Subject: Uncrewed survey boat for our hire fleet

We rent survey equipment to contractors who chart rivers, harbours and reservoirs. They want a small uncrewed, battery-driven boat that carries a multibeam sonar. Hirers drag it over gravel, run it into quays and weed, and return it dirty. We need 150 a year. It is a premium tool: days out of service cost us more than the purchase price, though we do look at the price.

Two people carry it to the water, so we want 40 kg with sonar and batteries aboard. It may be 2.0 m long, and must pass a 700 mm doorway once everything that comes off by hand is off. It must carry 60 kg of batteries and instruments in all, and then draw no more than 200 mm, with nothing hanging below the bottom.

It should survey at 2 m/s for two hours, reach 4 m/s with the usual set aboard, and have 1.4 kW of propulsion for short bursts against a current. It must hold a line at low speed and turn on the spot. The operator needs control and a live picture at 1 km, and a warning of obstacles ahead. Batteries must change without tools, and a propeller at the waterside with one spanner.

It works in fresh and salt water, and its skin may reach 70 °C in the sun. Closed, it must meet IP65.

Our sonar head is 210 mm wide, 265 long and 163 high, weighs 9.5 kg, and hangs from four M8 threads on a 100 by 180 mm rectangle. Its interface unit is 172 x 150 x 60 mm, weighs 2.4 kg and draws 70 W at 18 V.

We understand that you have machining, sheet metal, woodwork, plastics and electronics assembly in house, and the usual outside moulders, foundries, laminators, extruders, printers and finishers.

---

**What the boat must survive**

With 60 kg aboard I expect about 82 kg afloat. That sets three load cases. Set down on a stone under the sonar, the head may carry the whole boat: 82 x 9.81 = 800 N upward. Lifted by two handles with a jerk of two, each handle takes the same 800 N. A stern set down on one thruster's guard puts about 400 N into that thruster's mount. The fixings of handles and thrusters still have to be checked against these loads.

**One hull, with floats that come off**

A catamaran is the obvious rival. At the limits of length and draft, with half the volume of its box filled, each hull needs 0.041 / (2.0 x 0.20 x 0.5) = 0.205 m of width. With the 210 mm head between them that makes 620 mm, which passes the door. But the head hangs in an open gap where a beach can reach it, and packs and electronics are split between two narrow hulls.

I choose one hull, 1,800 long and 550 over its rubber rail, with a float on each side. The floats add 2 x 0.023 m² x (0.46 m)² = 0.010 m⁴ of waterplane inertia to the hull's 1.27 x 0.483³ / 12 = 0.012 m⁴, so they nearly double the stiffness in roll at small angles. Afloat the boat is about 980 wide. Eight hand screws free both floats, and 628 mm remains over the arm plates.

**The sonar goes up inside**

On a pole over the side, the head would sit at least 380 mm off centre and heel the boat with 9.5 x 9.81 x 0.38 = 35 N m. A central well avoids that. The arrays end 2 mm above the keel line, and the head rises through the hull's opening with about 6 mm to spare at its corners.

The well is a separate formed trunk, bonded on a low ledge, because so deep a recess would thin the hull's own sheet. Its top is at 232.5 mm, above the loaded waterline, and a breather lets the well flood. The head hangs by four 20 mm aluminium pillars from a 5 mm adapter plate.

Plastic would creep under that weight, so two plywood bearers carry it to the bulkheads. In the stone case each bearer takes 200 N at two places 118 mm from its ends: 23,600 N mm / (5 x 45² / 6 mm³) = 14 MPa, about half the 29 MPa of birch plywood in compression. Adhesive injected into a 2 mm gap under the plate's ears takes up what the forming varies.

**Thrust without a rudder**

A rudder does nothing at rest. Two fixed thrusters, 280 mm apart, turn the boat on the spot by pushing opposite ways. Under a flat bottom they would add 92 mm to an estimated draft of 169, and miss the limit. So they lie in tunnels, with a slotted guard whose face stays above the keel.

Each propeller is 72 mm across with 60 mm pitch, in a 74 mm duct. At 7,000 rpm, 700 W needs 700 / 733 = 0.95 N m, which is the motor's peak. Its rated 0.8 N m gives 590 W. Direct drive saves a gearbox. I estimate 120 N of thrust at rest. It goes into the fore 608 bearing when running ahead and the aft one when running astern.

The housing is turned aluminium, so the water outside cools the stator. Two lip seals with grease between them close the tail. The cast 316 propeller comes off astern, with the guard in place, after one 10 mm nut. The guard is 2 mm titanium, left bare, since a coating would soon be scraped off. A zinc anode sits beside the aluminium.

**Clamping through plastic**

The hull's formed wall may be 2 to 3 mm thick at the thruster, and plastic relaxes under a bolt. Each of the four M5 bolts therefore passes a steel sleeve, 3.5 mm long, between mounting plate and backing plate. At 2 N m a bolt pulls about 2 / (0.2 x 0.005) = 2,000 N. On the sleeve's 18 mm² of contact with the backing that is 110 MPa, under half the plate's yield. Sealant fills the rest.

In the sun, ASA outgrows aluminium by about 0.00007 per kelvin. At the ends of the 310 mm rod antenna plate that is 155 x 0.00007 x 50 = 0.5 mm. The long backing plates are therefore held by foam tape, which can shear.

**Shells for 150 boats**

Eight shells a boat make 1,200 lay-ups a year in laminate. That would be lighter, but slow. Rotationally moulded polyethylene at 4 mm would weigh about 9 kg for hull and deck against 6 kg in ASA, and it bonds badly. I vacuum form ASA, which stands sunlight and glues well.

Forming asks for draft, and for radii of about 14 mm at the hull's deep corners. Plywood bulkheads, stringers and floors are laser cut with tenons that locate them. Metal plates are laser cut too, so they need no tooling. The sensor pedestal is printed.

**Two hours of current**

The two drive packs hold 2 x 32.6 V x 24.5 Ah = 1,600 Wh, or 800 W for two hours. If 35% reaches the water, that allows 140 N of drag at 2 m/s; the hull's own drag isn't worked out yet. Each pack feeds only its own thruster, so a fault in one pack leaves the other thruster running. The instrument pack holds 18 x 15 = 270 Wh against about 117 W, or 2.3 hours.

The drive packs stand aft, to keep the propellers covered. Straps hold all three packs, and six star knobs hold each of the three covers.

**Eyes, radio and wiring**

The camera is a bought sealed dome that pans all round and tilts 90 degrees. Its 40 g lens block, even 10 mm off balance, needs 0.004 N m, and the tilt motor is rated at 0.01. An obstacle sensor looks ahead from the bow. Rod antennas on the deck carry control and picture.

Cables run along both sides through 48 mm bulkhead holes with grommets. Motor leads pass glands in the tunnel roofs. The sonar cable keeps enough slack to lower the head. The four M12 connectors on the control box are coded differently, so none of them can be swapped. Its six coaxial jacks are alike, so the name of each must be laser marked in the lid and printed on a sleeve round its cable; the model has neither yet.

A leak could reach the lithium packs unseen and start a fire. A water sensor is therefore glued low on the port stringer in the aft bay, where the bilge is deepest, and warns the operator through the control box. Its probes end 16 mm above the keel line, 89 mm below the drive packs. Water ahead of the well runs aft once it stands about 45 mm above that line, which is still 18 mm below the instrument pack.

**Building and servicing**

Trunk, bulkheads, floors and backing plates go into the open hull, then the tested thrusters, boards and wiring. The fitted-out deck is bonded on next, and the rail covers the seam. Sonar, packs, covers and floats follow. From then on the bays are served through three hatches and the thrusters from below. The bow sensor's screws lie about 300 mm ahead of the nearest hatch, at arm's length. The thrusters are bedded in a sealant that can be cut again.

**Check against the request**

- Length 1,800 mm and doorway width 628 mm: met.
- Mass 40 kg: missed. I estimate 46 kg, because formed plastic and plywood outweigh laminate. That is 23 kg for each of two people. The drive packs must shrink: at half size they save at most 4.4 kg, since each keeps its fuse and protection board, and still allow 70 N at 2 m/s, but a towing test has to confirm that drag, and the trim with a lighter stern. At least 1.6 kg more, plus whatever the corner patches below add, has to be worked out of the frames, metal plates and control box.
- Payload 60 kg: shared 12 in the well, 22 forward and 26 aft. Draft is estimated at 169 mm, which leaves 68 mm to the deck seam. Both are to be tested afloat.
- Nothing below the bottom: met. The guards' screw heads end level with the keel, so ashore the boat can lean on them.
- Two hours at 2 m/s: to be tested; the packs allow 140 N of drag, but only 70 N at half size. 4 m/s: to be tested, once the drag there is known.
- 1.4 kW: not shown. The motors' peak gives 2 x 0.95 x 733 = 1,390 W, but takes 82% of the controllers' 2 x 26 A x 32.6 V; losses and falling pack voltage must be reckoned in. 1.17 kW is the motors' continuous rating. Half-size packs must give the same current from half the cells, which is still to be checked.
- Turning on the spot: met by the layout. Holding a line at low speed: to be tested. With one thruster dead, steering is poor, and whether the boat can still return has to be settled.
- Control and picture at 1 km, and the obstacle warning: to be tested.
- Tool-free battery change: met. One-spanner propeller change: met, but it takes a socket spanner, as the nut sits 11 mm inside the duct.
- Sonar head and interface unit: both fit.
- IP65, fresh and salt water, 70 °C: to be tested. Before that, I must work out the packs' temperature in the closed hull and the stiff bond of the 527 mm aft stringers, which ASA outgrows by about 1.2 mm at each end, and choose an anode for fresh water, where zinc hardly works.
- Quays and weed: not shown. At 2 m/s the loaded boat hits with 0.5 x 82 x 2² = 164 J, for which bow and float arms must be calculated; weed needs a trial.
- Price: not costed.

Weak spots remain. The hull's sheet may thin to about 0.9 mm in its deepest corners, which hard hire will find first. Glass-fibre patches must be bonded inside those corners, kept short because ASA outgrows them in the sun too, and a loaded hull then dragged over gravel to prove them. Which corners need one, and how thick and long each may be, has to be worked out on the first formed hulls. Without the sonar the stern rises and the propellers have less water over them; ballast must replace it if they draw air. The model that follows still lacks the patches and the weight savings, and no boat may be released for hire before both are in. At full power the speed controllers' cooling, through their mounting plates, is unproven; a heat sum must show whether those plates have to grow.

design.py (build123d, millimetres) builds the pieces and their assembly, and ends with product, the parts list, where each made piece names the folder of its shop programs. Its other words: bodies: what moves as one, the first standing still; joins: how the copies of a body hold; joints: a tree, each at 0 in the pose drawn; couples: gears, screws, belts and cables; cables: drawn only; order: each copy with the way it comes from, and how far; show: about six seconds of the product at work; yearly: how many are made in a year; spec: the ratings, loads, sizes and flows of such a product; drives: what moves each axis; tools: tool points with their payload. Part 1 of 4:

FILE: design.py
"""X runs to port, Y aft from the bow, Z up from the keel."""

import math
from functools import cache

from build123d import *


# ---------------------------------------------------------------- gunwale
LENGTH, BEAM = 1800, 550
BOW_R, SIDE_R = 130, 1750
STERN_R, CORNER_R = 70, 25
SHOULDER_Y = BOW_R + math.sqrt((SIDE_R - BOW_R) ** 2 - (SIDE_R - BEAM / 2) ** 2)  # the sides are parallel from here aft
JOINT_Z, FLANGE_INSET = 237, 5  # the bonded face between hull and deck
RAIL_HEIGHT, RAIL_WIDTH, RAIL_R = 14, 15, 6
RAIL_RIB, RAIL_RIB_PITCH, RAIL_RIBS = (1.2, 0.3), 2, 55  # its core stands out round the bow: width and depth of a furrow, degrees apart

# ---------------------------------------------------------------- hull
# A formed wall is not even: these are means, and what is fitted inside has a thick glue line or thread to spare
HULL_WALL, DECK_WALL, COVER_WALL = 2.5, 2, 2
BOND, SEAM_BOND = 0.1, 0.15  # glue lines
HULL_INSET, FLARE = 27, 5.5
STEM_Y, STEM_Z, STEM_R, ENTRY_TURN = 28, 226, 16, 17
CHINE_R, ROOT_R = 14, 15  # wide for so deep a draw
RIDGE, HOLLOW = 0.75, 1.15  # walls between a corner's two radii: the sheet stays thicker on the tool's ridges, and thins in its hollows
DEADRISE = 0.37  # rise of the bow's vee for each millimetre of width
HOLLOWS_Y = (200, 640)  # the vee turns into the scalloped bottom between these stations
BOTTOM = ((0, -1), (46, 12), (92, 14), (158, 50), (256, 40))  # keel, hollow, ridge, hollow, beyond the chine
CREASE_BLEND, STATION_PITCH = 0.15, 40
WELL_Y, WELL_SIZE, WELL_R, WELL_DRAFT = 1015, (308, 352), 45, 3
WELL_LEDGE_Z, WELL_MOUTH_R, WELL_SHOULDER_R = 70, 12, 8  # the hull has only the well's mouth: a trunk is bonded on its ledge
WELL_OPENING, WELL_DRILL, WELL_CHAIN = (240, 288), 50, 12  # chain drilled, so many holes a side, as the router's table is too small for the hull
TUNNEL_WIDTH, TUNNEL_TOP, TUNNEL_DRAFT, TUNNEL_R = 98, 95, 4, 15
TUNNEL_KNEE_Y, TUNNEL_RAMP, TUNNEL_KNEE_R, TUNNEL_MOUTH_R = 1445, 20, 100, 13
DRAIN_Z, LEAD_GLAND_Y = 28, 1482

# ---------------------------------------------------------------- deck and covers
DECK_FOOT_INSET, DECK_EDGE_INSET, DECK_EDGE_Z = 27, 39, 267
CROWN_INSET, CROWN_Z, DECK_EDGE_R, CROWN_R = 100, 288, 9, 8
UPSTAND_R, DECK_ROOT_R, POCKET_R, POCKET_RIM_R = 9, 8, 9, 7
FOREDECK_Y, FOREDECK_SLOPE = 420, 4
COVER_LIP_Z, COVER_LEDGE_Z, COVER_TOP_Z = 296, 335, 343
COVER_SKIRT, COVER_BEVEL, COVER_LEDGE, COVER_RISE = 9, 7, 50, 20  # runs inward from the lip
COVER_R, COVER_EDGE_R = 28, 4
FORE_COVER = ((50, 365), (131, 385), (150, 785))  # port corners of its lip
MAIN_COVER = ((163, -180), (163, 180))  # over the well and over the aft bay
AFT_COVER_Y = 1430
FORE_KNOBS = ((94, 405), (112, 575), (119, 745))  # the middle pair
MAIN_KNOBS = ((108, -152), (135, 0), (108, 152))
COAMING_GAP, COAMING_TOP_Z, COAMING_R, COAMING_STOCK = 6, 326, 4, 4
HATCH_INSET, HATCH_R, HATCH_BEVEL, HATCH_EDGE_R = 38, 5, 25, 14  # the coaming turns in as a flange, to the opening
FRAME_THICK, FRAME_INSETS, FRAME_EAR_R = 3, (15, HATCH_INSET), 11.5  # the frame doubles that flange
SEAL_THICK, SEAL_INSETS = 6, (19, 30)  # sponge, squeezed by a third
SPONGE, SHIM = 1.5, 1  # under the camera and the control box's lid: shims stop the screws at a third's squeeze
SOCKET_D, SOCKET_FLANGE, SOCKET_LENGTH, SOCKET_THREAD = 10, (15, 2), 18, 11.5
SOCKET_PLAY = 0.2  # to the cover: a knob can crush the seal no further
SOCKET_GRIP = COVER_LEDGE_Z - COVER_WALL - SOCKET_PLAY - COAMING_TOP_Z

# ---------------------------------------------------------------- fittings on deck
SENSOR_Y, SENSOR_Z, SENSOR_THREAD, SENSOR_PITCH = 80, 295, 30, 1.5  # M30 x 1.5 sensor barrel
PEDESTAL_WIDTH, PEDESTAL_R, PEDESTAL_WALL, PEDESTAL_EDGE = 59, 24, 4, 1.5
PEDESTAL_BODY, PEDESTAL_TAIL, PEDESTAL_ROOM_R = 47, 31, 19
PEDESTAL_SCREWS, SENSOR_LEAD_Y = ((23.5, 92), (23.5, 119)), 134
HOOD_D, HOOD_LENGTH, HOOD_BELL, HOOD_RIM, HOOD_FOOT_D = 46, 20, 11, 2.5, 38
GNSS_Y, PLINTH_Z, PLINTH_D, PLINTH_DRAFT = (220, 1656), 282, 92, 45
BOW_HANDLE_Y, SIDE_HANDLE_Y, SIDE_HANDLE_INSET = 287, (905, 1302), 65  # a pair on each side of the centre of mass
HANDLE_SCREWS, HANDLE_CAP, HANDLE_REACH, HANDLE_RISE = ((45, 0), (58, 0)), (37, 26, 7), 54, 19
LAMP_Y, LAMP_INSET = 560, 68
SWITCH_Y, SWITCH_INSET = 1060, 62  # stop switch to port, main switch to starboard
VENT_AT = (-110, 1656)
WHIP_X, WHIP_Y, ROD_X, ROD_Y = 159, 806, 133, 1228
ROD_LENGTHS, ROD_FERRULE = (276, 498), 100  # port, starboard
N_THREAD, TNC_THREAD = (15.875, 25.4 / 24), (11.11, 25.4 / 28)  # 5/8-24 and 7/16-28 UNEF
CAMERA_Y, CAMERA_AXIS, CAMERA_SCREW_R, CAMERA_LEAD_D = 520, 56, 46, 16
CAMERA_SEAL = (104, 120)  # outside the screws

# ---------------------------------------------------------------- plates bonded behind the loaded fittings
BLIND_NUTS = {4: (5.4, 7.9, 5.2), 5: (6.4, 8.7, 6)}  # closed self-clinching nuts, so that no thread leads water in: hole, flange, barrel
BLIND_THREAD, BLIND_LENGTH, CLINCH_SHANK = 7, 10.3, 0.9
THRUSTER_BACKING_THICK, THRUSTER_BACKING_ARM, BACKING_R = 5, 32, 6
TAPE = 0.5  # an elastic bond under the long plates, on which the shells can grow in the sun
HANDLE_BACKING, PAD_BACKING, ROD_BACKING, WELL_BACKING = (136, 32, 3), (46, 50, 4), (310, 36, 3), (224, 270, 4)

# ---------------------------------------------------------------- floats
ARM_Y, ARM_THICK, ARM_BEND_R, ARM_END_R = (1155, 1450), 4, 5, 6
ARM_WIDTH, PAD_WIDTH, ARM_LEG = 60, 50, 170  # the leg is bonded inside the float
ARM_WINDOW, ARM_WINDOW_AT = (116, 34), 98  # in the leg, a key for the adhesive
ARM_DROOP, FLOAT_LEAN = 4, 5
PAD_X, PAD_Z, PAD_DEPTH, PAD_DRAFT = 275, 245, 92, 10  # the arm plates lie in pockets of the deck
ARM_PLATE, ARM_ROOT, ARM_REACH = (-84, 39), -18, 175  # from the gunwale outward
ARM_SCREW_PITCH, PAD_SCREWS_X, HAND_SCREW_X = 28, (-72, -48), 9
FLOAT_OUTLINE = ((900, -82), (1135, -202), (1490, -208), (1665, -110), (1520, 10), (1115, 10))  # y, height from the arms' top
FLOAT_FACETS, FLOAT_EDGE_R = (44, 46, 46, 50, 56, 46), 5  # how far each facet of the bulge runs in
FLOAT_ENDS = ((960, 1085), (1622, 1530))  # nose and tail facets climb between these stations
FLOAT_DEPTH, FLOAT_WALL, PANEL_THICK, FLOAT_RIM, FLOAT_CORNER_R = 44, 1.5, 2, 10, 30
EDGING_WIDTH, EDGING_HEIGHT, EDGING_BACK = 8, 9, 2.5
VALVE_AT = (1320, -26)

# ---------------------------------------------------------------- thrusters, along their axis from the housing's front shoulder
THRUSTER_X, THRUSTER_Y = 140, 1595
POD_D, POD_LENGTH, POD_FLAT, POD_SEAT = 54, 92, 26, 26
POD_THREAD, POD_PITCH, POD_LAND_D, POD_PLAY, POD_SPIGOT = 48, 1.5, 50, 0.1, 18  # M48 x 1.5 at both caps
RING_GROOVE_D, RING_GROOVE_WIDTH, RING_AT, RELIEF_WIDTH = 47, 2.65, 3.5, 3  # for an O-ring 47 x 2
WEB, WEB_BORE, POD_HOLLOW_D = 25, 16, 40
LEAD_D, CORE_D, LEAD_HOLE_R, LEAD_HOLE_D, LEAD_HOLE_TURN = 9.5, 3.6, 16, 5, 25  # a motor cable of 3 x 2.5 mm2; each core has a hole in the web
STATOR_D, STATOR_AT, STATOR_LENGTH, WINDING_ROOM_D, ROTOR_D = 45, 31, 36, 42, 24
BEARING_BORE, BEARING_D, BEARING_WIDTH, AFT_BEARING_AT = 8, 22, 7, 79  # 608
INNER_RING_D, BALL_CIRCLE, BALL_D, RACE_PLAY = 12.5, 15, 4, 0.05
WAVE_WASHER, WAVE_ROOM = (17.5, 21.6, 0.8), 0.6  # behind the aft bearing: each bearing holds the shaft one way
LIP_SEAL_D, LIP_SEAL_WIDTH, TAIL_END, TAIL_BORE = 16, 5, 116, 15
CAP_TIP_D, CAP_FLATS, CAP_FLAT_LENGTH = 28, 27, 8  # both caps take a 27 spanner
NOSE_LENGTH, NOSE_FLOOR_D, NOSE_ROOM, NOSE_GLAND = 50, 20, 41, (16, 1.5)
ROTOR_SEAT_D, COLLAR_D, PIN_AT, PIN_D, PIN_LENGTH, SHAFT_END, SHAFT_THREAD, CENTRE_DEPTH = 10, 11.5, 121, 3, 14, 148, 6, 2.2
HUB_AT, HUB_D, HUB_LENGTH = 118, 20, 20
PROP_D, PROP_PITCH, BLADES, BLADE_EDGE, BLADE_ROOT_R = 72, 60, 3, 1.2, 0.8
BLADE = ((7, 15, 3.6), (15, 23, 2.9), (23, 30, 2.3), (30, 30, 1.9), (37, 20, 1.6))  # radius, chord, thickness
DUCT_AT, DUCT_LENGTH, DUCT_D, DUCT_BORE, DUCT_FLAT = 112, 46, 88, 74, 43
DUCT_INLET_D, DUCT_LIP_D, DUCT_TAIL_D = 81, 84, 78
VANES, VANE_THICK, VANE_WIDTH, VANE_NOTCH, VANE_BORE, VANE_PLAY = 4, 3, 3, 5, 22, 0.2  # they centre the duct on the tail cone
STRUT_SIZE, STRUT_SCREWS, STRUT_THREAD, DUCT_SCREWS = (14, 24), (7, 18), 10, (125, 138)
MOUNT_THICK, MOUNT_WIDTH, MOUNT_ENDS, MOUNT_BOLTS = 4, 70, (-50, 148), ((28, -40), (28, 103))
MOUNT_BED, SLEEVE_HOLE = 0.5, 8.5  # sealant between plate and roof and round each sleeve: it takes up a formed wall of 2 to 3
MOUNT_SLEEVE = (5.3, 8, MOUNT_BED + HULL_WALL + TAPE)  # from plate to backing, so that the bolts clamp only metal
MOUNT_TOP = TUNNEL_TOP - MOUNT_BED
THRUSTER_Z = MOUNT_TOP - MOUNT_THICK - DUCT_FLAT
GUARD_THICK, GUARD_WIDTH, GUARD_BEND_R, GUARD_KNEE, GUARD_TIP_Y = 2, 92, 4, -70, 1350
GUARD_TAB, GUARD_TAB_SCREW, GUARD_SLOT, GUARD_SLOT_PITCH, GUARD_HEEL_R = (30, 32), 20, 8, 12, 20
GUARD_EDGE = 0.3  # its cut edges are brushed off, as weed is cleared from it by hand
ANODE_SIZE, ANODE_AT, ANODE_SCREW_PITCH, ANODE_THREAD = (14, 50, 10), 62, 30, 8
ESC_SIZE, ESC_X, ESC_Y, ESC_SCREW_PITCH = (52, 86, 30), 60, 1534, 100  # they lie across the boat, under the aft hatch

# ---------------------------------------------------------------- frames and what they carry
# The drive packs stand aft, so that the boat trims by the stern and its propellers stay covered
PLY, JOINT_PLAY, FRAME_GAP = 5, 0.2, 2  # adhesive fills the gap at topsides and side decks, whatever the formed wall
BULKHEAD_Y, STRINGER_X, TENON = (822, 1203), 62, 40
BEARER_X, BEARER_HEIGHT, BEARER_TENON = 127.5, 45, 25  # two bearers take the sonar's weight to the bulkheads
CABLE_WAY, CABLE_WAY_D = (190, 185), 48
BULKHEAD_WINDOWS = (((0, 84), (200, 70)), ((170, 105), (60, 60)), ((66, 243), (84, 54)))  # middle, size
SOLE_Y, SOLE_Z, SOLE_TENONS_Y = 395, 58, (520, 790)
SOLE_OUTLINE = ((95, SOLE_Y), (116, 520), (116, 680), (95, BULKHEAD_Y[0]))
PACK_SIZE, PACK_X, PACK_Y, PACK_STRAPS_Y = (88, 200, 160), 46, 1392, (1356, 1452)
AUX_PACK_SIZE, AUX_PACK_Y, STRAP = (150, 78, 110), 450, (25, 1.5)
NEST_PLAY, NEST_LEAD_IN, AUX_NEST = 1, 3, (176, 96)
SHELF_Z, SHELF_SIZE, SHELF_TENONS_Y, AFT_STRINGER_END = 100, (212, 226), (1312, 1404), 1735
BOX_AT, BOX_SIZE, BOX_WALL, BOX_END_WALL, BOX_FLOOR = (0, 590), (116, 156, 42), 4, 6, 3
LID_TAP, BOARD_TAP = (8, 10), (5.4, 6.4)  # depths of thread and hole
BOX_R, BOX_ROOM_R, BOX_LEDGE, BOX_FOOT, BOX_FEET = 6, 14, (16, 9), (13, 4), ((40, -85), (40, 85))
LID_THICK, LID_SHIM_D, LID_SCREWS = 3, 6, ((52.5, -72.5), (52.5, 72.5))
LID_SOCKETS = tuple((22, y) for y in (-48, -16, 16, 48))  # Ethernet, deck, speed controllers, supply: each of another coding
LID_JACKS = (*((-22, y) for y in (-56, -28, 0, 28, 56)), (0, 58))  # bow GNSS, 4G, UHF, control link, stern GNSS, time pulse
BOARD_THICK, BOARD_R, BOARD_STAND = 1.6, 4, 6
CONTROL_BOARD, CONTROL_HOLES = (100, 134), ((44, -61), (44, 61))
POWER_BOARD, POWER_HOLES, POWER_BOARD_AT = (120, 60), ((54, -24), (54, 24)), (63, 160)  # they stand on the bulkheads, clear of hatches and bilge
PACK_PLUG, ESC_PLUG, STOP_PLUG, SENSE_PLUG = (-44, 0), (44, 0), (-41, -23), (41, -23)
DRIVE_FUSE, FUSE_PEG = (-22, 12), 2.4
AUX_PLUG, MAIN_PLUG = (22, -23), (46, -8)
OUTLETS = tuple((x, 21) for x in (37.5, 22.5, 7.5, -7.5, -22.5, -37.5))  # sonar, computer, camera, switch, bridge, control
COMPUTER_AT, COMPUTER_SIZE, COMPUTER_SCREW_PITCH = (0, 726), (140, 86, 42), 32
RADIO_Y, RADIO_X, RADIO_SIZE = 600, 92, (100, 60, 26)  # Ethernet switch to port, network bridge to starboard
CASE_EAR, CASE_EAR_THICK = 7, 3  # screws stand so far from a bought unit's case
WATER_SENSOR_SIZE, WATER_SENSOR_AT = (12, 30, 24), (1620, 20)  # y and z on the port aft stringer, where the bilge is deepest

# ---------------------------------------------------------------- sonar
WELL_BACKING_Z, WELL_TAPE = 233, (220, 260)  # the tape covers the trunk's flat top
TRUNK_SIZE, TRUNK_R, TRUNK_TOP, TRUNK_WALL = (252, 292), 30, WELL_BACKING_Z - TAPE, 2.5  # inside, at its foot
TRUNK_FLANGE, TRUNK_FLANGE_R, TRUNK_ROOT_R, TRUNK_EDGE_R, TRUNK_STOCK = (280, 324), 34, 5, 8, 15
WELL_NECK, WELL_NECK_R, WELL_EAR = (180, 220), 25, 30
BREATHER_Z, BREATHER_TUBE, BREATHER_BEND_R, BREATHER_SOCKET = 208, (8, 10), 30, (8, 22)  # lets the air out of the well, so that it floods to the waterline
ADAPTER_SIZE, ADAPTER_THICK, ADAPTER_R = (222, 270), 5, 25
WELL_SEAL, WELL_SPACER, PILLAR_SEAL = (208, 248, 3), (5.3, 10, 2), (12.7, 19, 1.5)  # the sponge lies inside the bolts; spacers stop it at a third's squeeze
ADAPTER_BOLTS = ((105, -70), (105, 70), (50, -125), (50, 125))
PILLARS, PILLAR_D, PILLAR_STUD, PILLAR_SPIGOT, PILLAR_THREAD = ((50, -95), (50, 85)), 20, (8, 14), (10, 6), 14
PILLAR_SLOT, PILLAR_HOLE = (11.4, 10.2), 11  # the port pillars locate the head, in a reamed hole and a slot; the others are free
SONAR_TOP_Z, SONAR_GLAND, SONAR_GLAND_Y, FAIRING_Z, FAIRING_THICK = 165, (32, 1.5), 88, 45, 3
RECEIVER, PROJECTOR = (105, -135, -65), (32, -60, 130)  # radius, fore end, aft end
FAIRING_SCREWS = ((50, -40), (50, 80))
INTERFACE_SIZE, INTERFACE_Y, INTERFACE_FOOT, INTERFACE_SCREW_PITCH = (172, 150, 60), -10, 10, 70


# ================================================================ helpers
def sin(degrees):
    return math.sin(math.radians(degrees))


def cos(degrees):
    return math.cos(math.radians(degrees))


def tan(degrees):
    return math.tan(math.radians(degrees))


def slope(rise, run):
    return math.degrees(math.atan2(rise, run))


SIDES = (1, -1)  # port, starboard
ON_FLOOR = (Align.CENTER, Align.CENTER, Align.MIN)
HANGING = (Align.CENTER, Align.CENTER, Align.MAX)
UPSIDE_DOWN = Rot(180, 0, 0)


def both_sides(points, about=(0, 0)):
    return [(about[0] + side * x, about[1] + y) for x, y in points for side in SIDES]


def at(points, z=0):
    return [Pos(x, y, z) for x, y in points]


def pierce(holes, depth=12):
    """Drills a shell at each (place, diameter), square to its skin."""
    for d in sorted({d for _, d in holes}):
        with Locations(*[place for place, size in holes if size == d]):
            Cylinder(d / 2, depth, mode=Mode.SUBTRACT)


def turned(*profile):
    """A solid of revolution about Z, from its half section in (radius, z)."""
    with BuildPart() as part:
        with BuildSketch(Plane.XZ):
            with BuildLine():
                Polyline(*profile, close=True)
            make_face()
        revolve(axis=Axis.Z)
    return part.part


def drawn_in(corners, insets):
    """An anticlockwise polygon with each side moved in by its own inset."""
    ways = [(Vector(b) - Vector(a)).normalized() for a, b in zip(corners, [*corners[1:], corners[0]])]
    moved = []
    for k, corner in enumerate(corners):
        turn = ways[k - 1].cross(ways[k]).Z
        moved.append(Vector(corner) + (ways[k] * insets[k - 1] - ways[k - 1] * insets[k]) / turn)
    return moved


def rounded(corners, radius, z=0):
    with BuildSketch(Plane.XY.offset(z)) as outline:
        Polygon(*corners, align=None)
        fillet(outline.vertices(), radius)
    return outline.sketch


def level(part, z):
    """The edges of a part that lie flat at that height."""
    return part.edges().filter_by(lambda e: all(abs((e @ t).Z - z) < 0.01 for t in (0, 0.5, 1)))


def between(faces, others):
    """The edges at which two sets of faces meet."""
    theirs = {e for f in others for e in f.edges()}
    return [e for f in faces for e in f.edges() if e in theirs]


def flange_root(part, z):
    """The inner edge of the widest flat ring at that height."""
    rings = part.faces().filter_by(Plane.XY).filter_by_position(Axis.Z, z - 0.1, z + 0.1)
    return rings.sort_by(lambda f: f.bounding_box().size.Y)[-1].inner_wires()[0].edges()


# ================================================================ hull
def plan(inset, z, wall=0, pointed=False):
    """The gunwale seen from above, so far inside its edge; the hull's own bow is pointed."""
    half, aft = BEAM / 2 - inset, LENGTH - inset
    turn = ENTRY_TURN if pointed else slope(SHOULDER_Y - BOW_R, SIDE_R - BEAM / 2)
    cheek = Vector(BEAM / 2 - SIDE_R, SHOULDER_Y) + Vector(cos(turn), -sin(turn)) * (SIDE_R - inset)
    with BuildSketch(Plane.XY.offset(z)) as outline:
        with BuildLine():
            side = RadiusArc((half, SHOULDER_Y), cheek, SIDE_R - inset)
            if pointed:
                TangentArc(cheek, (0, STEM_Y + (inset - HULL_INSET) * 4 / 3), tangent=side % 1)
            else:
                RadiusArc(cheek, (0, inset), BOW_R - inset)
            FilletPolyline((half, SHOULDER_Y), (half, aft), (0, aft), radius=max(STERN_R - inset, CORNER_R))
            mirror(about=Plane.YZ)
        make_face()
        if pointed:
            fillet(outline.vertices().sort_by(Axis.Y)[0], STEM_R)
        if wall:
            offset(amount=-wall)
    return outline.sketch


def station(y, wall):
    """All that lies above the bottom at one station: a plain vee forward, keel, ridges and hollows aft."""
    run = max(SHOULDER_Y - y, 0) / (SHOULDER_Y - STEM_Y)
    keel, rake = STEM_Z * run**4, 4 * STEM_Z * run**3 / (SHOULDER_Y - STEM_Y)
    share = min(max((y - HOLLOWS_Y[0]) / (HOLLOWS_Y[1] - HOLLOWS_Y[0]), 0), 1)
    share = share**2 * (3 - 2 * share)
    half = [(x, keel + share * z + (1 - share) * DEADRISE * x) for x, z in BOTTOM]
    rises = [(b[1] - a[1]) / (b[0] - a[0]) for a, b in zip([half[0], *half], [*half[1:], half[-1]])]
    port = [Vector(x, y, z + wall * math.hypot(1, rake, rise)) for (x, z), rise in zip(half, rises)]
    corners = [Vector(-p.X, y, p.Z) for p in port[:0:-1]] + port
    poles = corners[:2]
    for before, crease, after in (corners[k - 1:k + 2] for k in (2, 4, 6)):
        poles += [crease + (before - crease) * CREASE_BLEND, crease, crease + (after - crease) * CREASE_BLEND, after]
    poles.append(corners[-1])
    bottom = [Edge.make_bezier(*poles[k:k + 3]) for k in range(0, len(poles) - 1, 2)]
    box = (poles[-1], (poles[-1].X, y, 2 * JOINT_Z), (poles[0].X, y, 2 * JOINT_Z), poles[0])
    return Face(Wire(bottom + [Edge.make_line(a, b) for a, b in zip(box, box[1:])]))


@cache
def tunnel(wall):
    """The recess in which a thruster lies, open below and astern."""
    top, half = TUNNEL_TOP + wall, TUNNEL_WIDTH / 2 + wall * tan((90 - TUNNEL_DRAFT) / 2)
    knee, depth = TUNNEL_KNEE_Y - wall * tan(TUNNEL_RAMP / 2), top + 10
    with BuildPart() as recess:
        with BuildSketch(Plane.YZ) as side:
            Polygon((knee - depth / tan(TUNNEL_RAMP), -10), (LENGTH + 20, -10), (LENGTH + 20, top), (knee, top), align=None)
            fillet(side.vertices().group_by(Axis.Y)[-1].sort_by(Axis.X)[0], TUNNEL_KNEE_R + wall)
        extrude(amount=half + 20, both=True)
        with BuildSketch(Plane.XZ):
            Polygon((-half - depth * tan(TUNNEL_DRAFT), -10), (half + depth * tan(TUNNEL_DRAFT), -10), (half, top), (-half, top), align=None)
        extrude(amount=-LENGTH - 20, mode=Mode.INTERSECT)
        flanks = recess.faces().filter_by(lambda f: abs(f.normal_at().X) > 0.9)
        fillet(between(flanks, recess.faces().filter_by(lambda f: f.normal_at().Z > 0.5)), TUNNEL_R + RIDGE * wall)
    return recess.part


def well(wall):
    """The mouth of the sonar well: a low recess, on whose ledge the trunk stands."""
    with BuildPart() as recess:
        with BuildSketch(Plane.XY.offset(-10)):
            with Locations((0, WELL_Y)):
                RectangleRounded(WELL_SIZE[0] + 2 * wall, WELL_SIZE[1] + 2 * wall, WELL_R + wall)
        extrude(amount=WELL_LEDGE_Z + wall + 10, taper=WELL_DRAFT)
        fillet(recess.edges().group_by(Axis.Z)[-1], WELL_SHOULDER_R + RIDGE * wall)
    return recess.part


@cache
def hull_body(wall):
    """The hull as a solid: its outside, or with a wall the room in it."""
    top = JOINT_Z - HULL_WALL
    with BuildPart() as hull:
        loft([plan(HULL_INSET + (JOINT_Z - z) * tan(FLARE), z, wall / cos(FLARE), pointed=True) for z in (-10, JOINT_Z + 20)], ruled=True)
        loft([station(y, wall) for y in range(0, LENGTH + 1, STATION_PITCH)], mode=Mode.INTERSECT)
        topsides = hull.faces().filter_by(lambda f: abs(f.normal_at().Z) < 0.2)
        fillet(between(topsides, hull.faces().filter_by(lambda f: f.normal_at().Z < -0.5)), CHINE_R - HOLLOW * wall)
        for recess, mouth in ((well(wall), WELL_MOUTH_R), *((Pos(side * THRUSTER_X, 0) * tunnel(wall), TUNNEL_MOUTH_R) for side in SIDES)):
            add(recess, mode=Mode.SUBTRACT)
            fillet(hull.edges(Select.NEW), mouth - HOLLOW * wall)
        if not wall:
            split(bisect_by=Plane.XY.offset(top), keep=Keep.BOTTOM)
            extrude(plan(FLANGE_INSET, top), HULL_WALL, dir=(0, 0, 1))
            fillet(flange_root(hull, top), ROOT_R)
    return hull.part


def on_transom(z):
    """A place on the transom's centreline, Z square to it and outward."""
    return Pos(0, LENGTH - HULL_INSET - (JOINT_Z - z) * tan(FLARE), z) * Rot(-90 - FLARE, 0, 0)


def on_ramp(side, y):
    """A place on a tunnel's sloping roof, Z square to it and into the hull."""
    return Pos(side * THRUSTER_X, y, TUNNEL_TOP - (TUNNEL_KNEE_Y - y) * tan(TUNNEL_RAMP)) * Rot(TUNNEL_RAMP, 0, 0)


DRAIN = on_transom(DRAIN_Z)
GUARD_TABS = [on_ramp(side, GUARD_TIP_Y) * Pos(0, -GUARD_TAB_SCREW) for side in SIDES]
LEAD_GLANDS = at(both_sides([(THRUSTER_X, LEAD_GLAND_Y)]), TUNNEL_TOP)
THRUSTER_BOLTS = [place for side in SIDES for place in at(both_sides(MOUNT_BOLTS, (side * THRUSTER_X, THRUSTER_Y)), TUNNEL_TOP)]
WELL_SLUG = [size - WELL_DRILL for size in WELL_OPENING]
SLUG_CORNERS = [Vector(a * WELL_SLUG[0] / 2, WELL_Y + b * WELL_SLUG[1] / 2, WELL_LEDGE_Z) for a, b in ((1, 1), (-1, 1), (-1, -1), (1, -1), (1, 1))]
WELL_HOLES = [Pos(a + (b - a) * k / WELL_CHAIN) for a, b in zip(SLUG_CORNERS, SLUG_CORNERS[1:]) for k in range(WELL_CHAIN)]
HULL_HOLES = [*((p, 16.5) for p in (DRAIN, *LEAD_GLANDS)), *((p, 4.5) for p in GUARD_TABS), *((p, SLEEVE_HOLE) for p in THRUSTER_BOLTS), *((p, WELL_DRILL) for p in WELL_HOLES)]


def make_hull():
    with BuildPart() as hull:
        add(hull_body(0))
        add(hull_body(HULL_WALL), mode=Mode.SUBTRACT)
        fillet(flange_root(hull, JOINT_Z), ROOT_R + RIDGE * HULL_WALL)
        with Locations((0, WELL_Y, WELL_LEDGE_Z)):
            Box(*WELL_SLUG, 4 * HULL_WALL, mode=Mode.SUBTRACT)
        pierce(HULL_HOLES)
    return hull.part


def rail_furrow():
    """One furrow across the rail's round back, about the middle of that back."""
    width, depth = RAIL_RIB
    with BuildPart() as furrow:
        with BuildSketch(Plane.YZ):
            Rectangle(RAIL_R, RAIL_HEIGHT)
            with Locations((RAIL_WIDTH / 2, 0)):
                RectangleRounded(RAIL_WIDTH - 2 * depth, RAIL_HEIGHT - 2 * depth, RAIL_R - depth, mode=Mode.SUBTRACT)
        extrude(amount=width / 2, both=True)
    return furrow.part


def make_rub_rail():
    low = JOINT_Z - RAIL_HEIGHT / 2
    with BuildPart() as rail:
        extrude(plan(0, low), RAIL_HEIGHT, dir=(0, 0, 1))
        fillet(level(rail, low) + level(rail, low + RAIL_HEIGHT), RAIL_R)
        extrude(plan(RAIL_WIDTH, low), RAIL_HEIGHT, dir=(0, 0, 1), mode=Mode.SUBTRACT)
        extrude(plan(FLANGE_INSET, JOINT_Z - HULL_WALL), HULL_WALL + DECK_WALL, dir=(0, 0, 1), mode=Mode.SUBTRACT)
        with Locations(*[Pos(0, BOW_R, JOINT_Z) * Rot(0, 0, RAIL_RIB_PITCH * (k - RAIL_RIBS // 2)) * Pos(0, -BOW_R) for k in range(RAIL_RIBS)]):
            add(rail_furrow(), mode=Mode.SUBTRACT)
    return rail.part


# ================================================================ deck and covers
DECK_SLOPE = slope(CROWN_Z - DECK_EDGE_Z, CROWN_INSET - DECK_EDGE_INSET)
SKIRT_DRAFT = slope(COVER_SKIRT, COVER_LEDGE_Z - COVER_BEVEL - COVER_LIP_Z)
HATCHES = ((FORE_COVER, FORE_KNOBS, 0), (MAIN_COVER, MAIN_KNOBS, WELL_Y), (MAIN_COVER, MAIN_KNOBS, AFT_COVER_Y))


def on_foredeck(y):
    """A place on the centreline of the sloping foredeck, Z square to it."""
    return Pos(0, y, CROWN_Z - (FOREDECK_Y - y) * tan(FOREDECK_SLOPE)) * Rot(FOREDECK_SLOPE, 0, 0)


def on_side_deck(side, y, inset):
    """A place on the sloping side deck: Z square to it, Y down the slope and outboard."""
    turn = math.degrees(math.asin(max(SHOULDER_Y - y, 0) / (SIDE_R - inset)))
    x = BEAM / 2 - SIDE_R + (SIDE_R - inset) * cos(turn)
    return Pos(side * x, y, DECK_EDGE_Z + (inset - DECK_EDGE_INSET) * tan(DECK_SLOPE)) * Rot(0, 0, -side * (90 + turn)) * Rot(-DECK_SLOPE, 0, 0)


def on_pad(side, y):
    """Where an arm plate crosses the gunwale: X outboard, Z square to the plate."""
    return Pos(side * PAD_X, y, PAD_Z) * Rot(0, 0, 90 - 90 * side) * Rot(0, ARM_DROOP, 0)


def hatch(corners, inset, z=0, radius=None):
    """The outline of a cover, so far inside its lip."""
    ring = [*corners, *[(-x, y) for x, y in corners[::-1]]]
    return rounded(drawn_in(ring, [inset] * len(ring)), radius or COVER_R - inset, z)


def inward(profile, wall):
    """A profile of (inset, height) that climbs inward, moved into the material by a wall."""
    angles = [slope(b[1] - a[1], b[0] - a[0]) for a, b in zip(profile, profile[1:])]
    moved = [(profile[0][0] + wall / sin(angles[0]), profile[0][1])]
    for (inset, z), a, b in zip(profile[1:], angles, [*angles[1:], 0]):
        step = wall / cos((a - b) / 2)
        moved.append((inset + step * sin((a + b) / 2), z - step * cos((a + b) / 2)))
    return moved


PADS = [on_pad(side, y) for side in SIDES for y in ARM_Y]
PAD_HOLES = [(x, side * ARM_SCREW_PITCH / 2) for x in PAD_SCREWS_X for side in SIDES]
PAD_SCREWS = [pad * hole for pad in PADS for hole in at(PAD_HOLES)]
HANDLES = [on_foredeck(BOW_HANDLE_Y), *(on_side_deck(side, y, SIDE_HANDLE_INSET) for y in SIDE_HANDLE_Y for side in SIDES)]
HANDLE_FIXINGS = [handle * hole for handle in HANDLES for hole in at(both_sides(HANDLE_SCREWS))]
PEDESTAL_FIXINGS = [on_foredeck(y) * Pos(x, 0) for x, y in both_sides(PEDESTAL_SCREWS)]
LAMPS = [on_side_deck(side, LAMP_Y, LAMP_INSET) for side in SIDES]
GNSS = [Pos(0, GNSS_Y[0], PLINTH_Z), Pos(0, GNSS_Y[1], CROWN_Z)]
WHIPS, RODS = at(both_sides([(WHIP_X, WHIP_Y)]), CROWN_Z), at(both_sides([(ROD_X, ROD_Y)]), CROWN_Z)
SWITCHES = [on_side_deck(side, SWITCH_Y, SWITCH_INSET) for side in SIDES]
VENT, BREATHER_OUTLET = Pos(*VENT_AT, CROWN_Z), Pos(0, ROD_Y, CROWN_Z)
KNOBS = [place for _, knobs, y in HATCHES for place in at(both_sides(knobs, (0, y)), COVER_LEDGE_Z)]
KNOBS_EACH = len(KNOBS) // len(HATCHES)
DECK_HOLES = [*((p, 4.5) for p in PAD_SCREWS + HANDLE_FIXINGS), *((p, 3.9) for p in PEDESTAL_FIXINGS), (on_foredeck(SENSOR_LEAD_Y), 10),
              *((p, 16.5) for p in (*LAMPS, *GNSS, *RODS, BREATHER_OUTLET)), *((p, 11.5) for p in WHIPS), *((p, 12.5) for p in (*SWITCHES, VENT)),
              *((p * Pos(0, 0, COAMING_TOP_Z - COVER_LEDGE_Z), SOCKET_FLANGE[0] + 0.5) for p in KNOBS)]  # the sockets' flanges locate the frames
CAMERA_SEAT = Pos(0, CAMERA_Y, COVER_TOP_Z)
CAMERA = CAMERA_SEAT * Pos(0, 0, SHIM)
CAMERA_HOLES = [Rot(0, 0, 90 + 120 * k) * Pos(CAMERA_SCREW_R, 0) for k in range(3)]
FORE_COVER_HOLES = [*((p, 7) for p in KNOBS[:KNOBS_EACH]), *((CAMERA_SEAT * p, 4.5) for p in CAMERA_HOLES), (CAMERA_SEAT, CAMERA_LEAD_D)]
MAIN_COVER_HOLES = [(p, 7) for p in at(both_sides(MAIN_KNOBS), COVER_LEDGE_Z)]


def hatch_cap(corners, wall):
    """The sheet over a hatch's opening: it is formed as a low mound, and trimmed off flush with the flange."""
    grow = DECK_WALL / tan(HATCH_BEVEL) + (DECK_WALL - wall) * tan(HATCH_BEVEL / 2)
    runs = ((-grow, 0), (COAMING_STOCK / tan(HATCH_BEVEL) - grow, COAMING_STOCK))
    with BuildPart() as cap:
        loft([hatch(corners, HATCH_INSET + run, COAMING_TOP_Z - wall + rise, HATCH_R - run) for run, rise in runs], ruled=True)
    return cap.part


def coaming(corners, wall):
    inset = lambda z: COAMING_GAP + (z - COVER_LIP_Z) * tan(SKIRT_DRAFT) + wall / cos(SKIRT_DRAFT)
    with BuildPart() as upstand:
        loft([hatch(corners, inset(z), z) for z in (DECK_EDGE_Z + 4 - wall, COAMING_TOP_Z - wall)], ruled=True)
        fillet(level(upstand, COAMING_TOP_Z - wall), COAMING_R - wall)
    return upstand.part


def plinth(wall):
    """A level seat on the foredeck for the bow antenna."""
    with BuildPart() as seat:
        with BuildSketch(Plane.XY.offset(PLINTH_Z - wall)):
            with Locations((0, GNSS_Y[0])):
                Circle(PLINTH_D / 2 - wall * tan((90 - PLINTH_DRAFT) / 2))
        extrude(amount=-16, taper=-PLINTH_DRAFT)
        fillet(seat.edges().group_by(Axis.Z)[-1], CROWN_R - HOLLOW * wall)
    return seat.part


def arm_pocket(wall):
    grow = wall * tan((90 - PAD_DRAFT) / 2)
    with BuildPart() as pocket:
        with BuildSketch(Plane.XY.offset(-wall)):
            RectangleRounded(2 * (PAD_DEPTH + grow), PAD_WIDTH + 18 + 2 * grow, 12 + grow)
        extrude(amount=60, taper=-PAD_DRAFT)
        fillet(pocket.edges().group_by(Axis.Z)[0], POCKET_R + RIDGE * wall)
    return pocket.part


def deck_profile(wall):
    """Foot, edge and crown of the deck, as (inset, height)."""
    return inward(((DECK_FOOT_INSET, JOINT_Z), (DECK_EDGE_INSET, DECK_EDGE_Z), (CROWN_INSET, CROWN_Z)), wall)


@cache
def deck_body(wall):
    """The deck as a solid: its outside, or with a wall the room under it."""
    profile = deck_profile(wall)
    with BuildPart() as deck:
        loft([plan(outer, z, inset - outer) for (inset, z), (outer, _) in zip(profile, deck_profile(0))], ruled=True)
        fillet(level(deck, profile[1][1]), DECK_EDGE_R - wall)
        foredeck = Plane(on_foredeck(FOREDECK_Y)).offset(-wall)
        split(bisect_by=foredeck, keep=Keep.BOTTOM)
        tops = deck.faces().filter_by(foredeck) + deck.faces().filter_by(Plane.XY).sort_by(Axis.Z)[-1:]
        fillet(between(tops, deck.faces() - tops), CROWN_R - HOLLOW * wall)
        for upstand in (plinth(wall), *(Pos(0, y) * coaming(corners, wall) for corners, _, y in HATCHES)):
            add(upstand)
            fillet(deck.edges(Select.NEW), UPSTAND_R + RIDGE * wall)
        with Locations(*PADS):
            add(arm_pocket(wall), mode=Mode.SUBTRACT)
        fillet(deck.edges(Select.NEW), POCKET_RIM_R - HOLLOW * wall)
        if not wall:
            extrude(plan(FLANGE_INSET, JOINT_Z), DECK_WALL, dir=(0, 0, 1))
            fillet(flange_root(deck, JOINT_Z + DECK_WALL), DECK_ROOT_R)
    return deck.part


def make_deck():
    with BuildPart() as deck:
        add(deck_body(0))
        add(deck_body(DECK_WALL), mode=Mode.SUBTRACT)
        fillet(flange_root(deck, JOINT_Z), DECK_ROOT_R + RIDGE * DECK_WALL)
        split(bisect_by=Plane.XY.offset(JOINT_Z + SEAM_BOND))
        for corners, _, y in HATCHES:
            add(Pos(0, y) * hatch_cap(corners, DECK_WALL), mode=Mode.SUBTRACT)
        flanges = deck.faces().filter_by(Plane.XY).filter_by_position(Axis.Z, COAMING_TOP_Z - DECK_WALL - BOND, COAMING_TOP_Z - DECK_WALL + BOND)
        fillet([edge for flange in flanges for edge in flange.inner_wires()[0].edges()], HATCH_EDGE_R)
        pierce(DECK_HOLES)
    return deck.part


@cache
def cover_body(corners, wall):
    """A cover as a solid: skirt, bevel, a ledge for the knobs and a raised middle."""
    edge = inward(((0, COVER_LIP_Z), (COVER_SKIRT, COVER_LEDGE_Z - COVER_BEVEL), (COVER_SKIRT + COVER_BEVEL, COVER_LEDGE_Z)), wall)
    shift = wall * tan(slope(COVER_TOP_Z - COVER_LEDGE_Z, COVER_RISE) / 2)
    middle = ((COVER_LEDGE + shift, COVER_LEDGE_Z - wall, COVER_R), (COVER_LEDGE + COVER_RISE + shift, COVER_TOP_Z - wall, COVER_R - COVER_RISE))
    with BuildPart() as cover:
        loft([hatch(corners, inset, z) for inset, z in edge], ruled=True)
        fillet(level(cover, edge[1][1]) + level(cover, edge[2][1]), COVER_EDGE_R - wall)
        loft([hatch(corners, inset, z, radius) for inset, z, radius in middle], ruled=True)
        fillet(level(cover, COVER_TOP_Z - wall), 3 * COVER_EDGE_R - wall)
    return cover.part


def make_fore_cover():
    with BuildPart() as cover:
        add(cover_body(FORE_COVER, 0))
        add(cover_body(FORE_COVER, COVER_WALL), mode=Mode.SUBTRACT)
        pierce(FORE_COVER_HOLES)
    return cover.part


def make_main_cover():
    with BuildPart() as cover:
        add(cover_body(MAIN_COVER, 0))
        add(cover_body(MAIN_COVER, COVER_WALL), mode=Mode.SUBTRACT)
        pierce(MAIN_COVER_HOLES)
    return cover.part


def hatch_ring(corners, knobs, insets, thickness):
    """A flat ring round a hatch, with an ear and a hole for each knob socket."""
    with BuildPart() as ring:
        with BuildSketch():
            add(hatch(corners, insets[0]))
            add(hatch(corners, insets[1], radius=HATCH_R), mode=Mode.SUBTRACT)
            with Locations(*both_sides(knobs)):
                Circle(FRAME_EAR_R)
                Circle(SOCKET_D / 2 + 0.1, mode=Mode.SUBTRACT)
            add(hatch(corners, insets[0]), mode=Mode.INTERSECT)
        extrude(amount=thickness)
    return ring.part


def make_fore_frame():
    return hatch_ring(FORE_COVER, FORE_KNOBS, FRAME_INSETS, FRAME_THICK)


def make_main_frame():
    return hatch_ring(MAIN_COVER, MAIN_KNOBS, FRAME_INSETS, FRAME_THICK)


def make_fore_seal():
    return hatch_ring(FORE_COVER, FORE_KNOBS, SEAL_INSETS, SEAL_THICK)


def make_main_seal():
    return hatch_ring(MAIN_COVER, MAIN_KNOBS, SEAL_INSETS, SEAL_THICK)


def make_camera_seal():
    with BuildPart() as seal:
        with BuildSketch():
            Circle(CAMERA_SEAL[1] / 2)
            Circle(CAMERA_SEAL[0] / 2, mode=Mode.SUBTRACT)
        extrude(amount=SPONGE)
    return seal.part


def make_knob_socket():
    """A blind M6 bush: its flange bears under the hatch frame, and its end stops the cover."""
    with BuildPart() as socket:
        Cylinder(SOCKET_D / 2, SOCKET_LENGTH, align=HANGING)
        chamfer(level(socket, 0) + level(socket, -SOCKET_LENGTH), 0.5)
        with Locations((0, 0, -SOCKET_GRIP)):
            Cylinder(SOCKET_FLANGE[0] / 2, SOCKET_FLANGE[1], align=HANGING)
        Cylinder(6 / 2, SOCKET_THREAD, align=HANGING, mode=Mode.SUBTRACT)
        Cylinder(5 / 2, SOCKET_THREAD + 3, align=HANGING, mode=Mode.SUBTRACT)
    return socket.part


# ================================================================ bow sensor
def arch(y, half_foot, radius, top):
    """A section of the pedestal: a round head on leaning sides, reaching below the deck."""
    with BuildSketch(Plane.XZ.offset(-y)) as section:
        with BuildLine():
            head = ThreePointArc((radius, top - radius), (0, top), (-radius, top - radius))
            Polyline(head @ 1, (-half_foot, DECK_EDGE_Z - 10), (half_foot, DECK_EDGE_Z - 10), head @ 0)
        make_face()
    return section.sketch


def make_pedestal():
    shoulder, half = SENSOR_Y + PEDESTAL_BODY, PEDESTAL_WIDTH / 2
    with BuildPart() as pedestal:
        loft([arch(SENSOR_Y, half, PEDESTAL_R, SENSOR_Z + PEDESTAL_R), arch(shoulder, half, PEDESTAL_R, SENSOR_Z + PEDESTAL_R),
              arch(shoulder + PEDESTAL_TAIL, half / 3, PEDESTAL_R / 3, SENSOR_Z)], ruled=True)
        loft([*(arch(y, PEDESTAL_ROOM_R, PEDESTAL_ROOM_R, SENSOR_Z + PEDESTAL_ROOM_R) for y in (SENSOR_Y + PEDESTAL_WALL, shoulder)),
              arch(shoulder + PEDESTAL_ROOM_R + 2, 2, 2, SENSOR_Z)], ruled=True, mode=Mode.SUBTRACT)
        split(bisect_by=Plane(on_foredeck(SENSOR_Y)))
        front = pedestal.faces().sort_by(Axis.Y)[0].outer_wire().edges()
        chamfer(front.sort_by(Axis.Z)[1:], PEDESTAL_EDGE)
        with Locations(Pos(0, SENSOR_Y, SENSOR_Z) * Rot(90, 0, 0)):
            Cylinder(SENSOR_THREAD / 2 + 0.3, 2 * PEDESTAL_WALL + 1, mode=Mode.SUBTRACT)
        with Locations(*PEDESTAL_FIXINGS):
            Cylinder(2.7 / 2, 13, align=ON_FLOOR, mode=Mode.SUBTRACT)
    return pedestal.part


HOOD_OUTSIDE = ((HOOD_D / 2 - 0.5, HOOD_LENGTH), (HOOD_D / 2, HOOD_LENGTH - 0.5), (HOOD_D / 2, HOOD_LENGTH - 4), (HOOD_FOOT_D / 2, 0))
HOOD_INSIDE = ((HOOD_D / 2 - HOOD_RIM, HOOD_LENGTH), (SENSOR_THREAD / 2, HOOD_LENGTH - HOOD_BELL), (SENSOR_THREAD / 2, 0))


def make_hood():
    """The flared hood is also the nut that clamps the sensor in the pedestal."""
    return turned(*HOOD_OUTSIDE, *HOOD_INSIDE[::-1])


# ================================================================ backing plates under the deck
def backing_plate(size, holes, d, middle=(0, 0)):
    with BuildPart() as backing:
        with BuildSketch():
            with Locations(middle):
                RectangleRounded(*size[:2], BACKING_R)
        extrude(amount=size[2])
        with Locations(*holes):
            Hole(d / 2)
    return backing.part


def make_handle_backing():
    return backing_plate(HANDLE_BACKING, both_sides(HANDLE_SCREWS), BLIND_NUTS[4][0])


def make_pad_backing():
    return backing_plate(PAD_BACKING, PAD_HOLES, BLIND_NUTS[4][0], (sum(PAD_SCREWS_X) / 2, 0))


ROD_HOLES, ROD_GRIP = [(0, 0), *both_sides([(ROD_X, 0)])], DECK_WALL + TAPE + ROD_BACKING[2]


def make_rod_backing():
    """Takes a knock on either rod antenna across the deck."""
    return backing_plate(ROD_BACKING, ROD_HOLES, 16.5)


def make_rod_tape():
    return backing_plate((*ROD_BACKING[:2], TAPE), ROD_HOLES, 16.5)


# ================================================================ floats
# A float is drawn lying on its flat side: X aft, Y up from the top of the arms, Z to port.
def on_float(side):
    corner = on_pad(side, 0) * Pos(ARM_REACH, 0, 2 * ARM_THICK)
    return Pos(corner.position) * Rot(0, side * FLOAT_LEAN, 0) * Plane.YZ.location


def inboard(side, x, y):
    """A place on a float's flat face, Z out of it toward the hull."""
    return on_float(side) * Pos(x, y) * Rot(90 + 90 * side, 0, 0)


HAND_HOLES = [(HAND_SCREW_X, side * ARM_SCREW_PITCH / 2) for side in SIDES]


def float_outline(inset, z=0):
    return rounded(drawn_in(FLOAT_OUTLINE, [inset] * len(FLOAT_OUTLINE)), FLOAT_CORNER_R - inset, z)

@cache
def float_body(wall):
    """The faceted bulge of the port float: its outside, or with a wall the room in it."""
    foot, top = PANEL_THICK + FLOAT_WALL, FLOAT_DEPTH - wall
    slants = [slope(FLOAT_DEPTH - foot, run) for run in FLOAT_FACETS]
    ring = lambda z: drawn_in(FLOAT_OUTLINE, [FLOAT_RIM + (z - foot) / tan(a) + wall / sin(a) for a in slants])
    with BuildPart() as bulge:
        loft([Face(Wire.make_polygon([p + (0, 0, z) for p in ring(z)])) for z in (-20, top)], ruled=True)
        for low, high in FLOAT_ENDS:
            split(bisect_by=Plane((low, 0, foot), z_dir=((FLOAT_DEPTH - foot) / (low - high), 0, 1)).offset(-wall), keep=Keep.BOTTOM)
        fillet(bulge.edges().filter_by(lambda e: (e @ 0.5).Z > -19), FLOAT_EDGE_R - wall)
        split(bisect_by=Plane.XY.offset(PANEL_THICK))
        if not wall:
            extrude(float_outline(EDGING_BACK, PANEL_THICK), FLOAT_WALL, dir=(0, 0, 1))
    return bulge.part


def make_port_float_shell():
    with BuildPart() as shell:
        add(float_body(0))
        add(float_body(FLOAT_WALL), mode=Mode.SUBTRACT)
        split(bisect_by=Plane.XY.offset(PANEL_THICK + BOND))
    return shell.part


def make_starboard_float_shell():
    with BuildPart() as shell:
        add(make_port_float_shell())
        mirror(about=Plane.XY, mode=Mode.REPLACE)
    return shell.part


def make_float_panel():
    slot = ARM_THICK + ARM_BEND_R
    with BuildPart() as panel:
        with BuildSketch():
            add(float_outline(EDGING_BACK))
            with Locations(*[(y, -slot / 2) for y in ARM_Y]):
                Rectangle(ARM_WIDTH + 0.4, slot + 0.8, mode=Mode.SUBTRACT)  # filled with adhesive round the arm
        extrude(amount=PANEL_THICK, dir=(0, 0, 1))
        with Locations(VALVE_AT):
            Hole(10.5 / 2)
    return panel.part


def make_edging():
    """Edge trim round a float's seam, about the middle of the seam."""
    with BuildPart() as edging:
        extrude(float_outline(0), EDGING_WIDTH / 2, both=True)
        fillet(level(edging, -EDGING_WIDTH / 2) + level(edging, EDGING_WIDTH / 2), 3.5)
        extrude(float_outline(EDGING_HEIGHT), EDGING_WIDTH, both=True, mode=Mode.SUBTRACT)
        extrude(float_outline(EDGING_BACK), (PANEL_THICK + FLOAT_WALL) / 2, both=True, mode=Mode.SUBTRACT)
    return edging.part


ARM_BEND = 90 + FLOAT_LEAN - ARM_DROOP
ARM_CORNER = ARM_REACH + (PANEL_THICK + ARM_THICK) / sin(ARM_BEND)  # the leg lies behind the float's panel


def make_arm():
    with BuildPart() as arm:
        with BuildSketch(Plane.XZ):
            with BuildLine():
                foot = (ARM_CORNER + ARM_LEG * cos(ARM_BEND), ARM_THICK - ARM_LEG * sin(ARM_BEND))
                FilletPolyline((ARM_ROOT, ARM_THICK), (ARM_CORNER, ARM_THICK), foot, radius=ARM_BEND_R + ARM_THICK)
                offset(amount=ARM_THICK, side=Side.RIGHT)
            make_face()
        extrude(amount=ARM_WIDTH / 2, both=True)
        fillet(arm.edges().filter_by(lambda e: abs(e.length - ARM_THICK) < 0.01), ARM_END_R)
        with Locations(*HAND_HOLES):
            Hole(5.5 / 2)
        with BuildSketch(Plane(Pos(ARM_CORNER, 0, ARM_THICK) * Rot(0, ARM_BEND, 0))):
            with Locations((ARM_WINDOW_AT, 0)):
                SlotOverall(*ARM_WINDOW)
        extrude(amount=-ARM_THICK, mode=Mode.SUBTRACT)
    return arm.part


def make_arm_plate():
    with BuildPart() as plate:
        with BuildSketch():
            with Locations((sum(ARM_PLATE) / 2, 0)):
                RectangleRounded(ARM_PLATE[1] - ARM_PLATE[0], PAD_WIDTH, ARM_END_R)
        extrude(amount=ARM_THICK)
        with Locations(*PAD_HOLES):
            Hole(4.5 / 2)
        with Locations(*HAND_HOLES):
            Hole(6.4 / 2)  # for open M5 clinch nuts
    return plate.part


# ================================================================ thrusters
# A thruster is drawn along Z, which points aft, with Y up.
THRUSTERS = [Plane((side * THRUSTER_X, THRUSTER_Y, THRUSTER_Z), x_dir=(-1, 0, 0), z_dir=(0, 1, 0)).location for side in SIDES]
UP, DOWN = Rot(-90, 0, 0), Rot(90, 0, 0)
LAND_R, SPIGOT_R, THREAD_R = POD_LAND_D / 2, (POD_LAND_D - POD_PLAY) / 2, POD_THREAD / 2
RELIEF_R, CORE_R = THREAD_R - 0.8 * POD_PITCH, THREAD_R - POD_PITCH / 2
LAND_LENGTH = 2 * RING_AT


def spigot(shoulder, way):
    """The male half of a cap joint, from its tip to its shoulder: thread, relief and a land that centres it."""
    steps = ((RELIEF_R, POD_SPIGOT), (THREAD_R, POD_SPIGOT - 1.2), (THREAD_R, LAND_LENGTH), (SPIGOT_R - 0.5, LAND_LENGTH), (SPIGOT_R, LAND_LENGTH - 0.5), (SPIGOT_R, 0))
    return [(r, shoulder + way * depth) for r, depth in steps]


def spigot_grooves(shoulder, way):
    """Thread relief and O-ring groove of a spigot, each as (root radius, middle, width)."""
    return [(RELIEF_R, shoulder + way * (LAND_LENGTH + RELIEF_WIDTH / 2), RELIEF_WIDTH), (RING_GROOVE_D / 2, shoulder + way * RING_AT, RING_GROOVE_WIDTH)]


def mouth(face, way):
    """The female half of a cap joint, from its face inward: a lead-in wider than the O-ring, sealing bore, thread and run-out."""
    steps = ((LAND_R + 0.8, 0), (LAND_R, 2.2), (LAND_R, LAND_LENGTH + 0.5), (THREAD_R, LAND_LENGTH + 1.5), (THREAD_R, POD_SPIGOT + 0.5), (CORE_R, POD_SPIGOT + 0.5), (CORE_R, POD_SPIGOT + 4))
    return [(r, face + way * depth) for r, depth in steps]


def groove(root, middle, width, rim):
    """Cuts a groove between two radii in the part that is being built."""
    add(turned((root, middle - width / 2), (rim, middle - width / 2), (rim, middle + width / 2), (root, middle + width / 2)), mode=Mode.SUBTRACT)


HOUSING_OUTSIDE = [*spigot(0, -1), (POD_D / 2, 0), (POD_D / 2, POD_LENGTH)]
HOUSING_BORE = [*mouth(POD_LENGTH, -1), (STATOR_D / 2 + 0.02, POD_LENGTH - POD_SPIGOT - 5), (STATOR_D / 2 + 0.02, STATOR_AT), (WINDING_ROOM_D / 2, STATOR_AT),
                (WINDING_ROOM_D / 2, WEB), (BEARING_D / 2 + 0.5, WEB), (BEARING_D / 2, WEB - 0.5), (BEARING_D / 2, WEB - BEARING_WIDTH), (WEB_BORE / 2, WEB - BEARING_WIDTH)]
HOUSING_HOLLOW = [(POD_HOLLOW_D / 2, -POD_SPIGOT), (POD_HOLLOW_D / 2, 0), (WEB_BORE / 2, 0)]
POD_TAPS = [Pos(0, 0, z) * way * Pos(0, 0, POD_FLAT) for way in (UP, DOWN) for z in STRUT_SCREWS]
LEAD_HOLES = [Rot(0, 0, k * LEAD_HOLE_TURN) * Pos(LEAD_HOLE_R, 0) for k in (-1, 0, 1)]
STRUT_AT, STRUT_HEIGHT = sum(STRUT_SCREWS) / 2, DUCT_FLAT - POD_FLAT


def make_pod_housing():
    with BuildPart() as housing:
        add(turned(*HOUSING_OUTSIDE, *HOUSING_BORE, *HOUSING_HOLLOW[::-1]))
        for root, middle, width in spigot_grooves(0, -1):
            groove(root, middle, width, POD_D / 2)
        with Locations(*[way * Pos(0, 0, POD_FLAT) for way in (UP, DOWN)]):
            Box(POD_D, 2 * POD_SEAT, 5, align=ON_FLOOR, mode=Mode.SUBTRACT)  # seats for the struts
        with Locations(*POD_TAPS):
            Cylinder(4 / 2, STRUT_THREAD, align=HANGING, mode=Mode.SUBTRACT)
            Cylinder(3.3 / 2, STRUT_THREAD + 2, align=HANGING, mode=Mode.SUBTRACT)
        with Locations(*LEAD_HOLES):
            Cylinder(LEAD_HOLE_D / 2, WEB, align=ON_FLOOR, mode=Mode.SUBTRACT)
    return housing.part


def spanner_flats(start, length):
    """Cuts two flats on the cap that is being built."""
    with Locations(*[Pos(0, 0, start + length / 2) * way * Pos(0, 0, CAP_FLATS / 2) for way in (UP, DOWN)]):
        Box(POD_D, length, POD_D / 2, align=ON_FLOOR, mode=Mode.SUBTRACT)


NOSE_OUTSIDE = [(CAP_TIP_D / 2, -NOSE_LENGTH), (POD_D / 2, -POD_SPIGOT - 4), (POD_D / 2, 0)]
NOSE_BORE = [*mouth(0, -1), (NOSE_FLOOR_D / 2, -NOSE_ROOM)]


def make_nose_cone():
    with BuildPart() as nose:
        add(turned(*NOSE_OUTSIDE, *NOSE_BORE, (NOSE_GLAND[0] / 2, -NOSE_ROOM), (NOSE_GLAND[0] / 2, -NOSE_LENGTH)))
        spanner_flats(-NOSE_LENGTH, CAP_FLAT_LENGTH)
    return nose.part


TAIL_START, BEARING_END = POD_LENGTH - POD_SPIGOT, AFT_BEARING_AT + BEARING_WIDTH
TAIL_FLOOR, TAIL_SHOULDER, TAIL_PILOT_R = BEARING_END + WAVE_ROOM, DUCT_AT - 0.5, (VANE_BORE - VANE_PLAY) / 2
LIP_SEALS_AT = (TAIL_END - 2 * LIP_SEAL_WIDTH - 2, TAIL_END - LIP_SEAL_WIDTH)  # grease lies between them
TAIL_FORE = [*spigot(POD_LENGTH, -1), (POD_D / 2, POD_LENGTH)]
TAIL_AFT = [(TAIL_PILOT_R - 0.5, TAIL_END), (TAIL_PILOT_R, TAIL_END - 0.5), (TAIL_PILOT_R, TAIL_SHOULDER), (CAP_TIP_D / 2, TAIL_SHOULDER), (POD_D / 2, POD_LENGTH + 4)]
TAIL_BEARING_BORE = [(BEARING_D / 2 + 0.5, TAIL_START), (BEARING_D / 2, TAIL_START + 0.5), (BEARING_D / 2, TAIL_FLOOR), (TAIL_BORE / 2, TAIL_FLOOR)]
TAIL_SEAL_BORE = [(LIP_SEAL_D / 2 + 0.4, TAIL_END), (LIP_SEAL_D / 2, TAIL_END - 0.8), (LIP_SEAL_D / 2, LIP_SEALS_AT[0]), (TAIL_BORE / 2, LIP_SEALS_AT[0])]


def make_tail_cone():
    with BuildPart() as tail:
        add(turned(*TAIL_FORE, *TAIL_AFT[::-1], *TAIL_SEAL_BORE, *TAIL_BEARING_BORE[::-1]))
        for root, middle, width in spigot_grooves(POD_LENGTH, -1):
            groove(root, middle, width, POD_D / 2)
        spanner_flats(TAIL_SHOULDER - CAP_FLAT_LENGTH, CAP_FLAT_LENGTH)
    return tail.part


JOURNAL_R, SHAFT_START, HUB_END = BEARING_BORE / 2 + 0.001, WEB - BEARING_WIDTH, HUB_AT + HUB_LENGTH  # j5
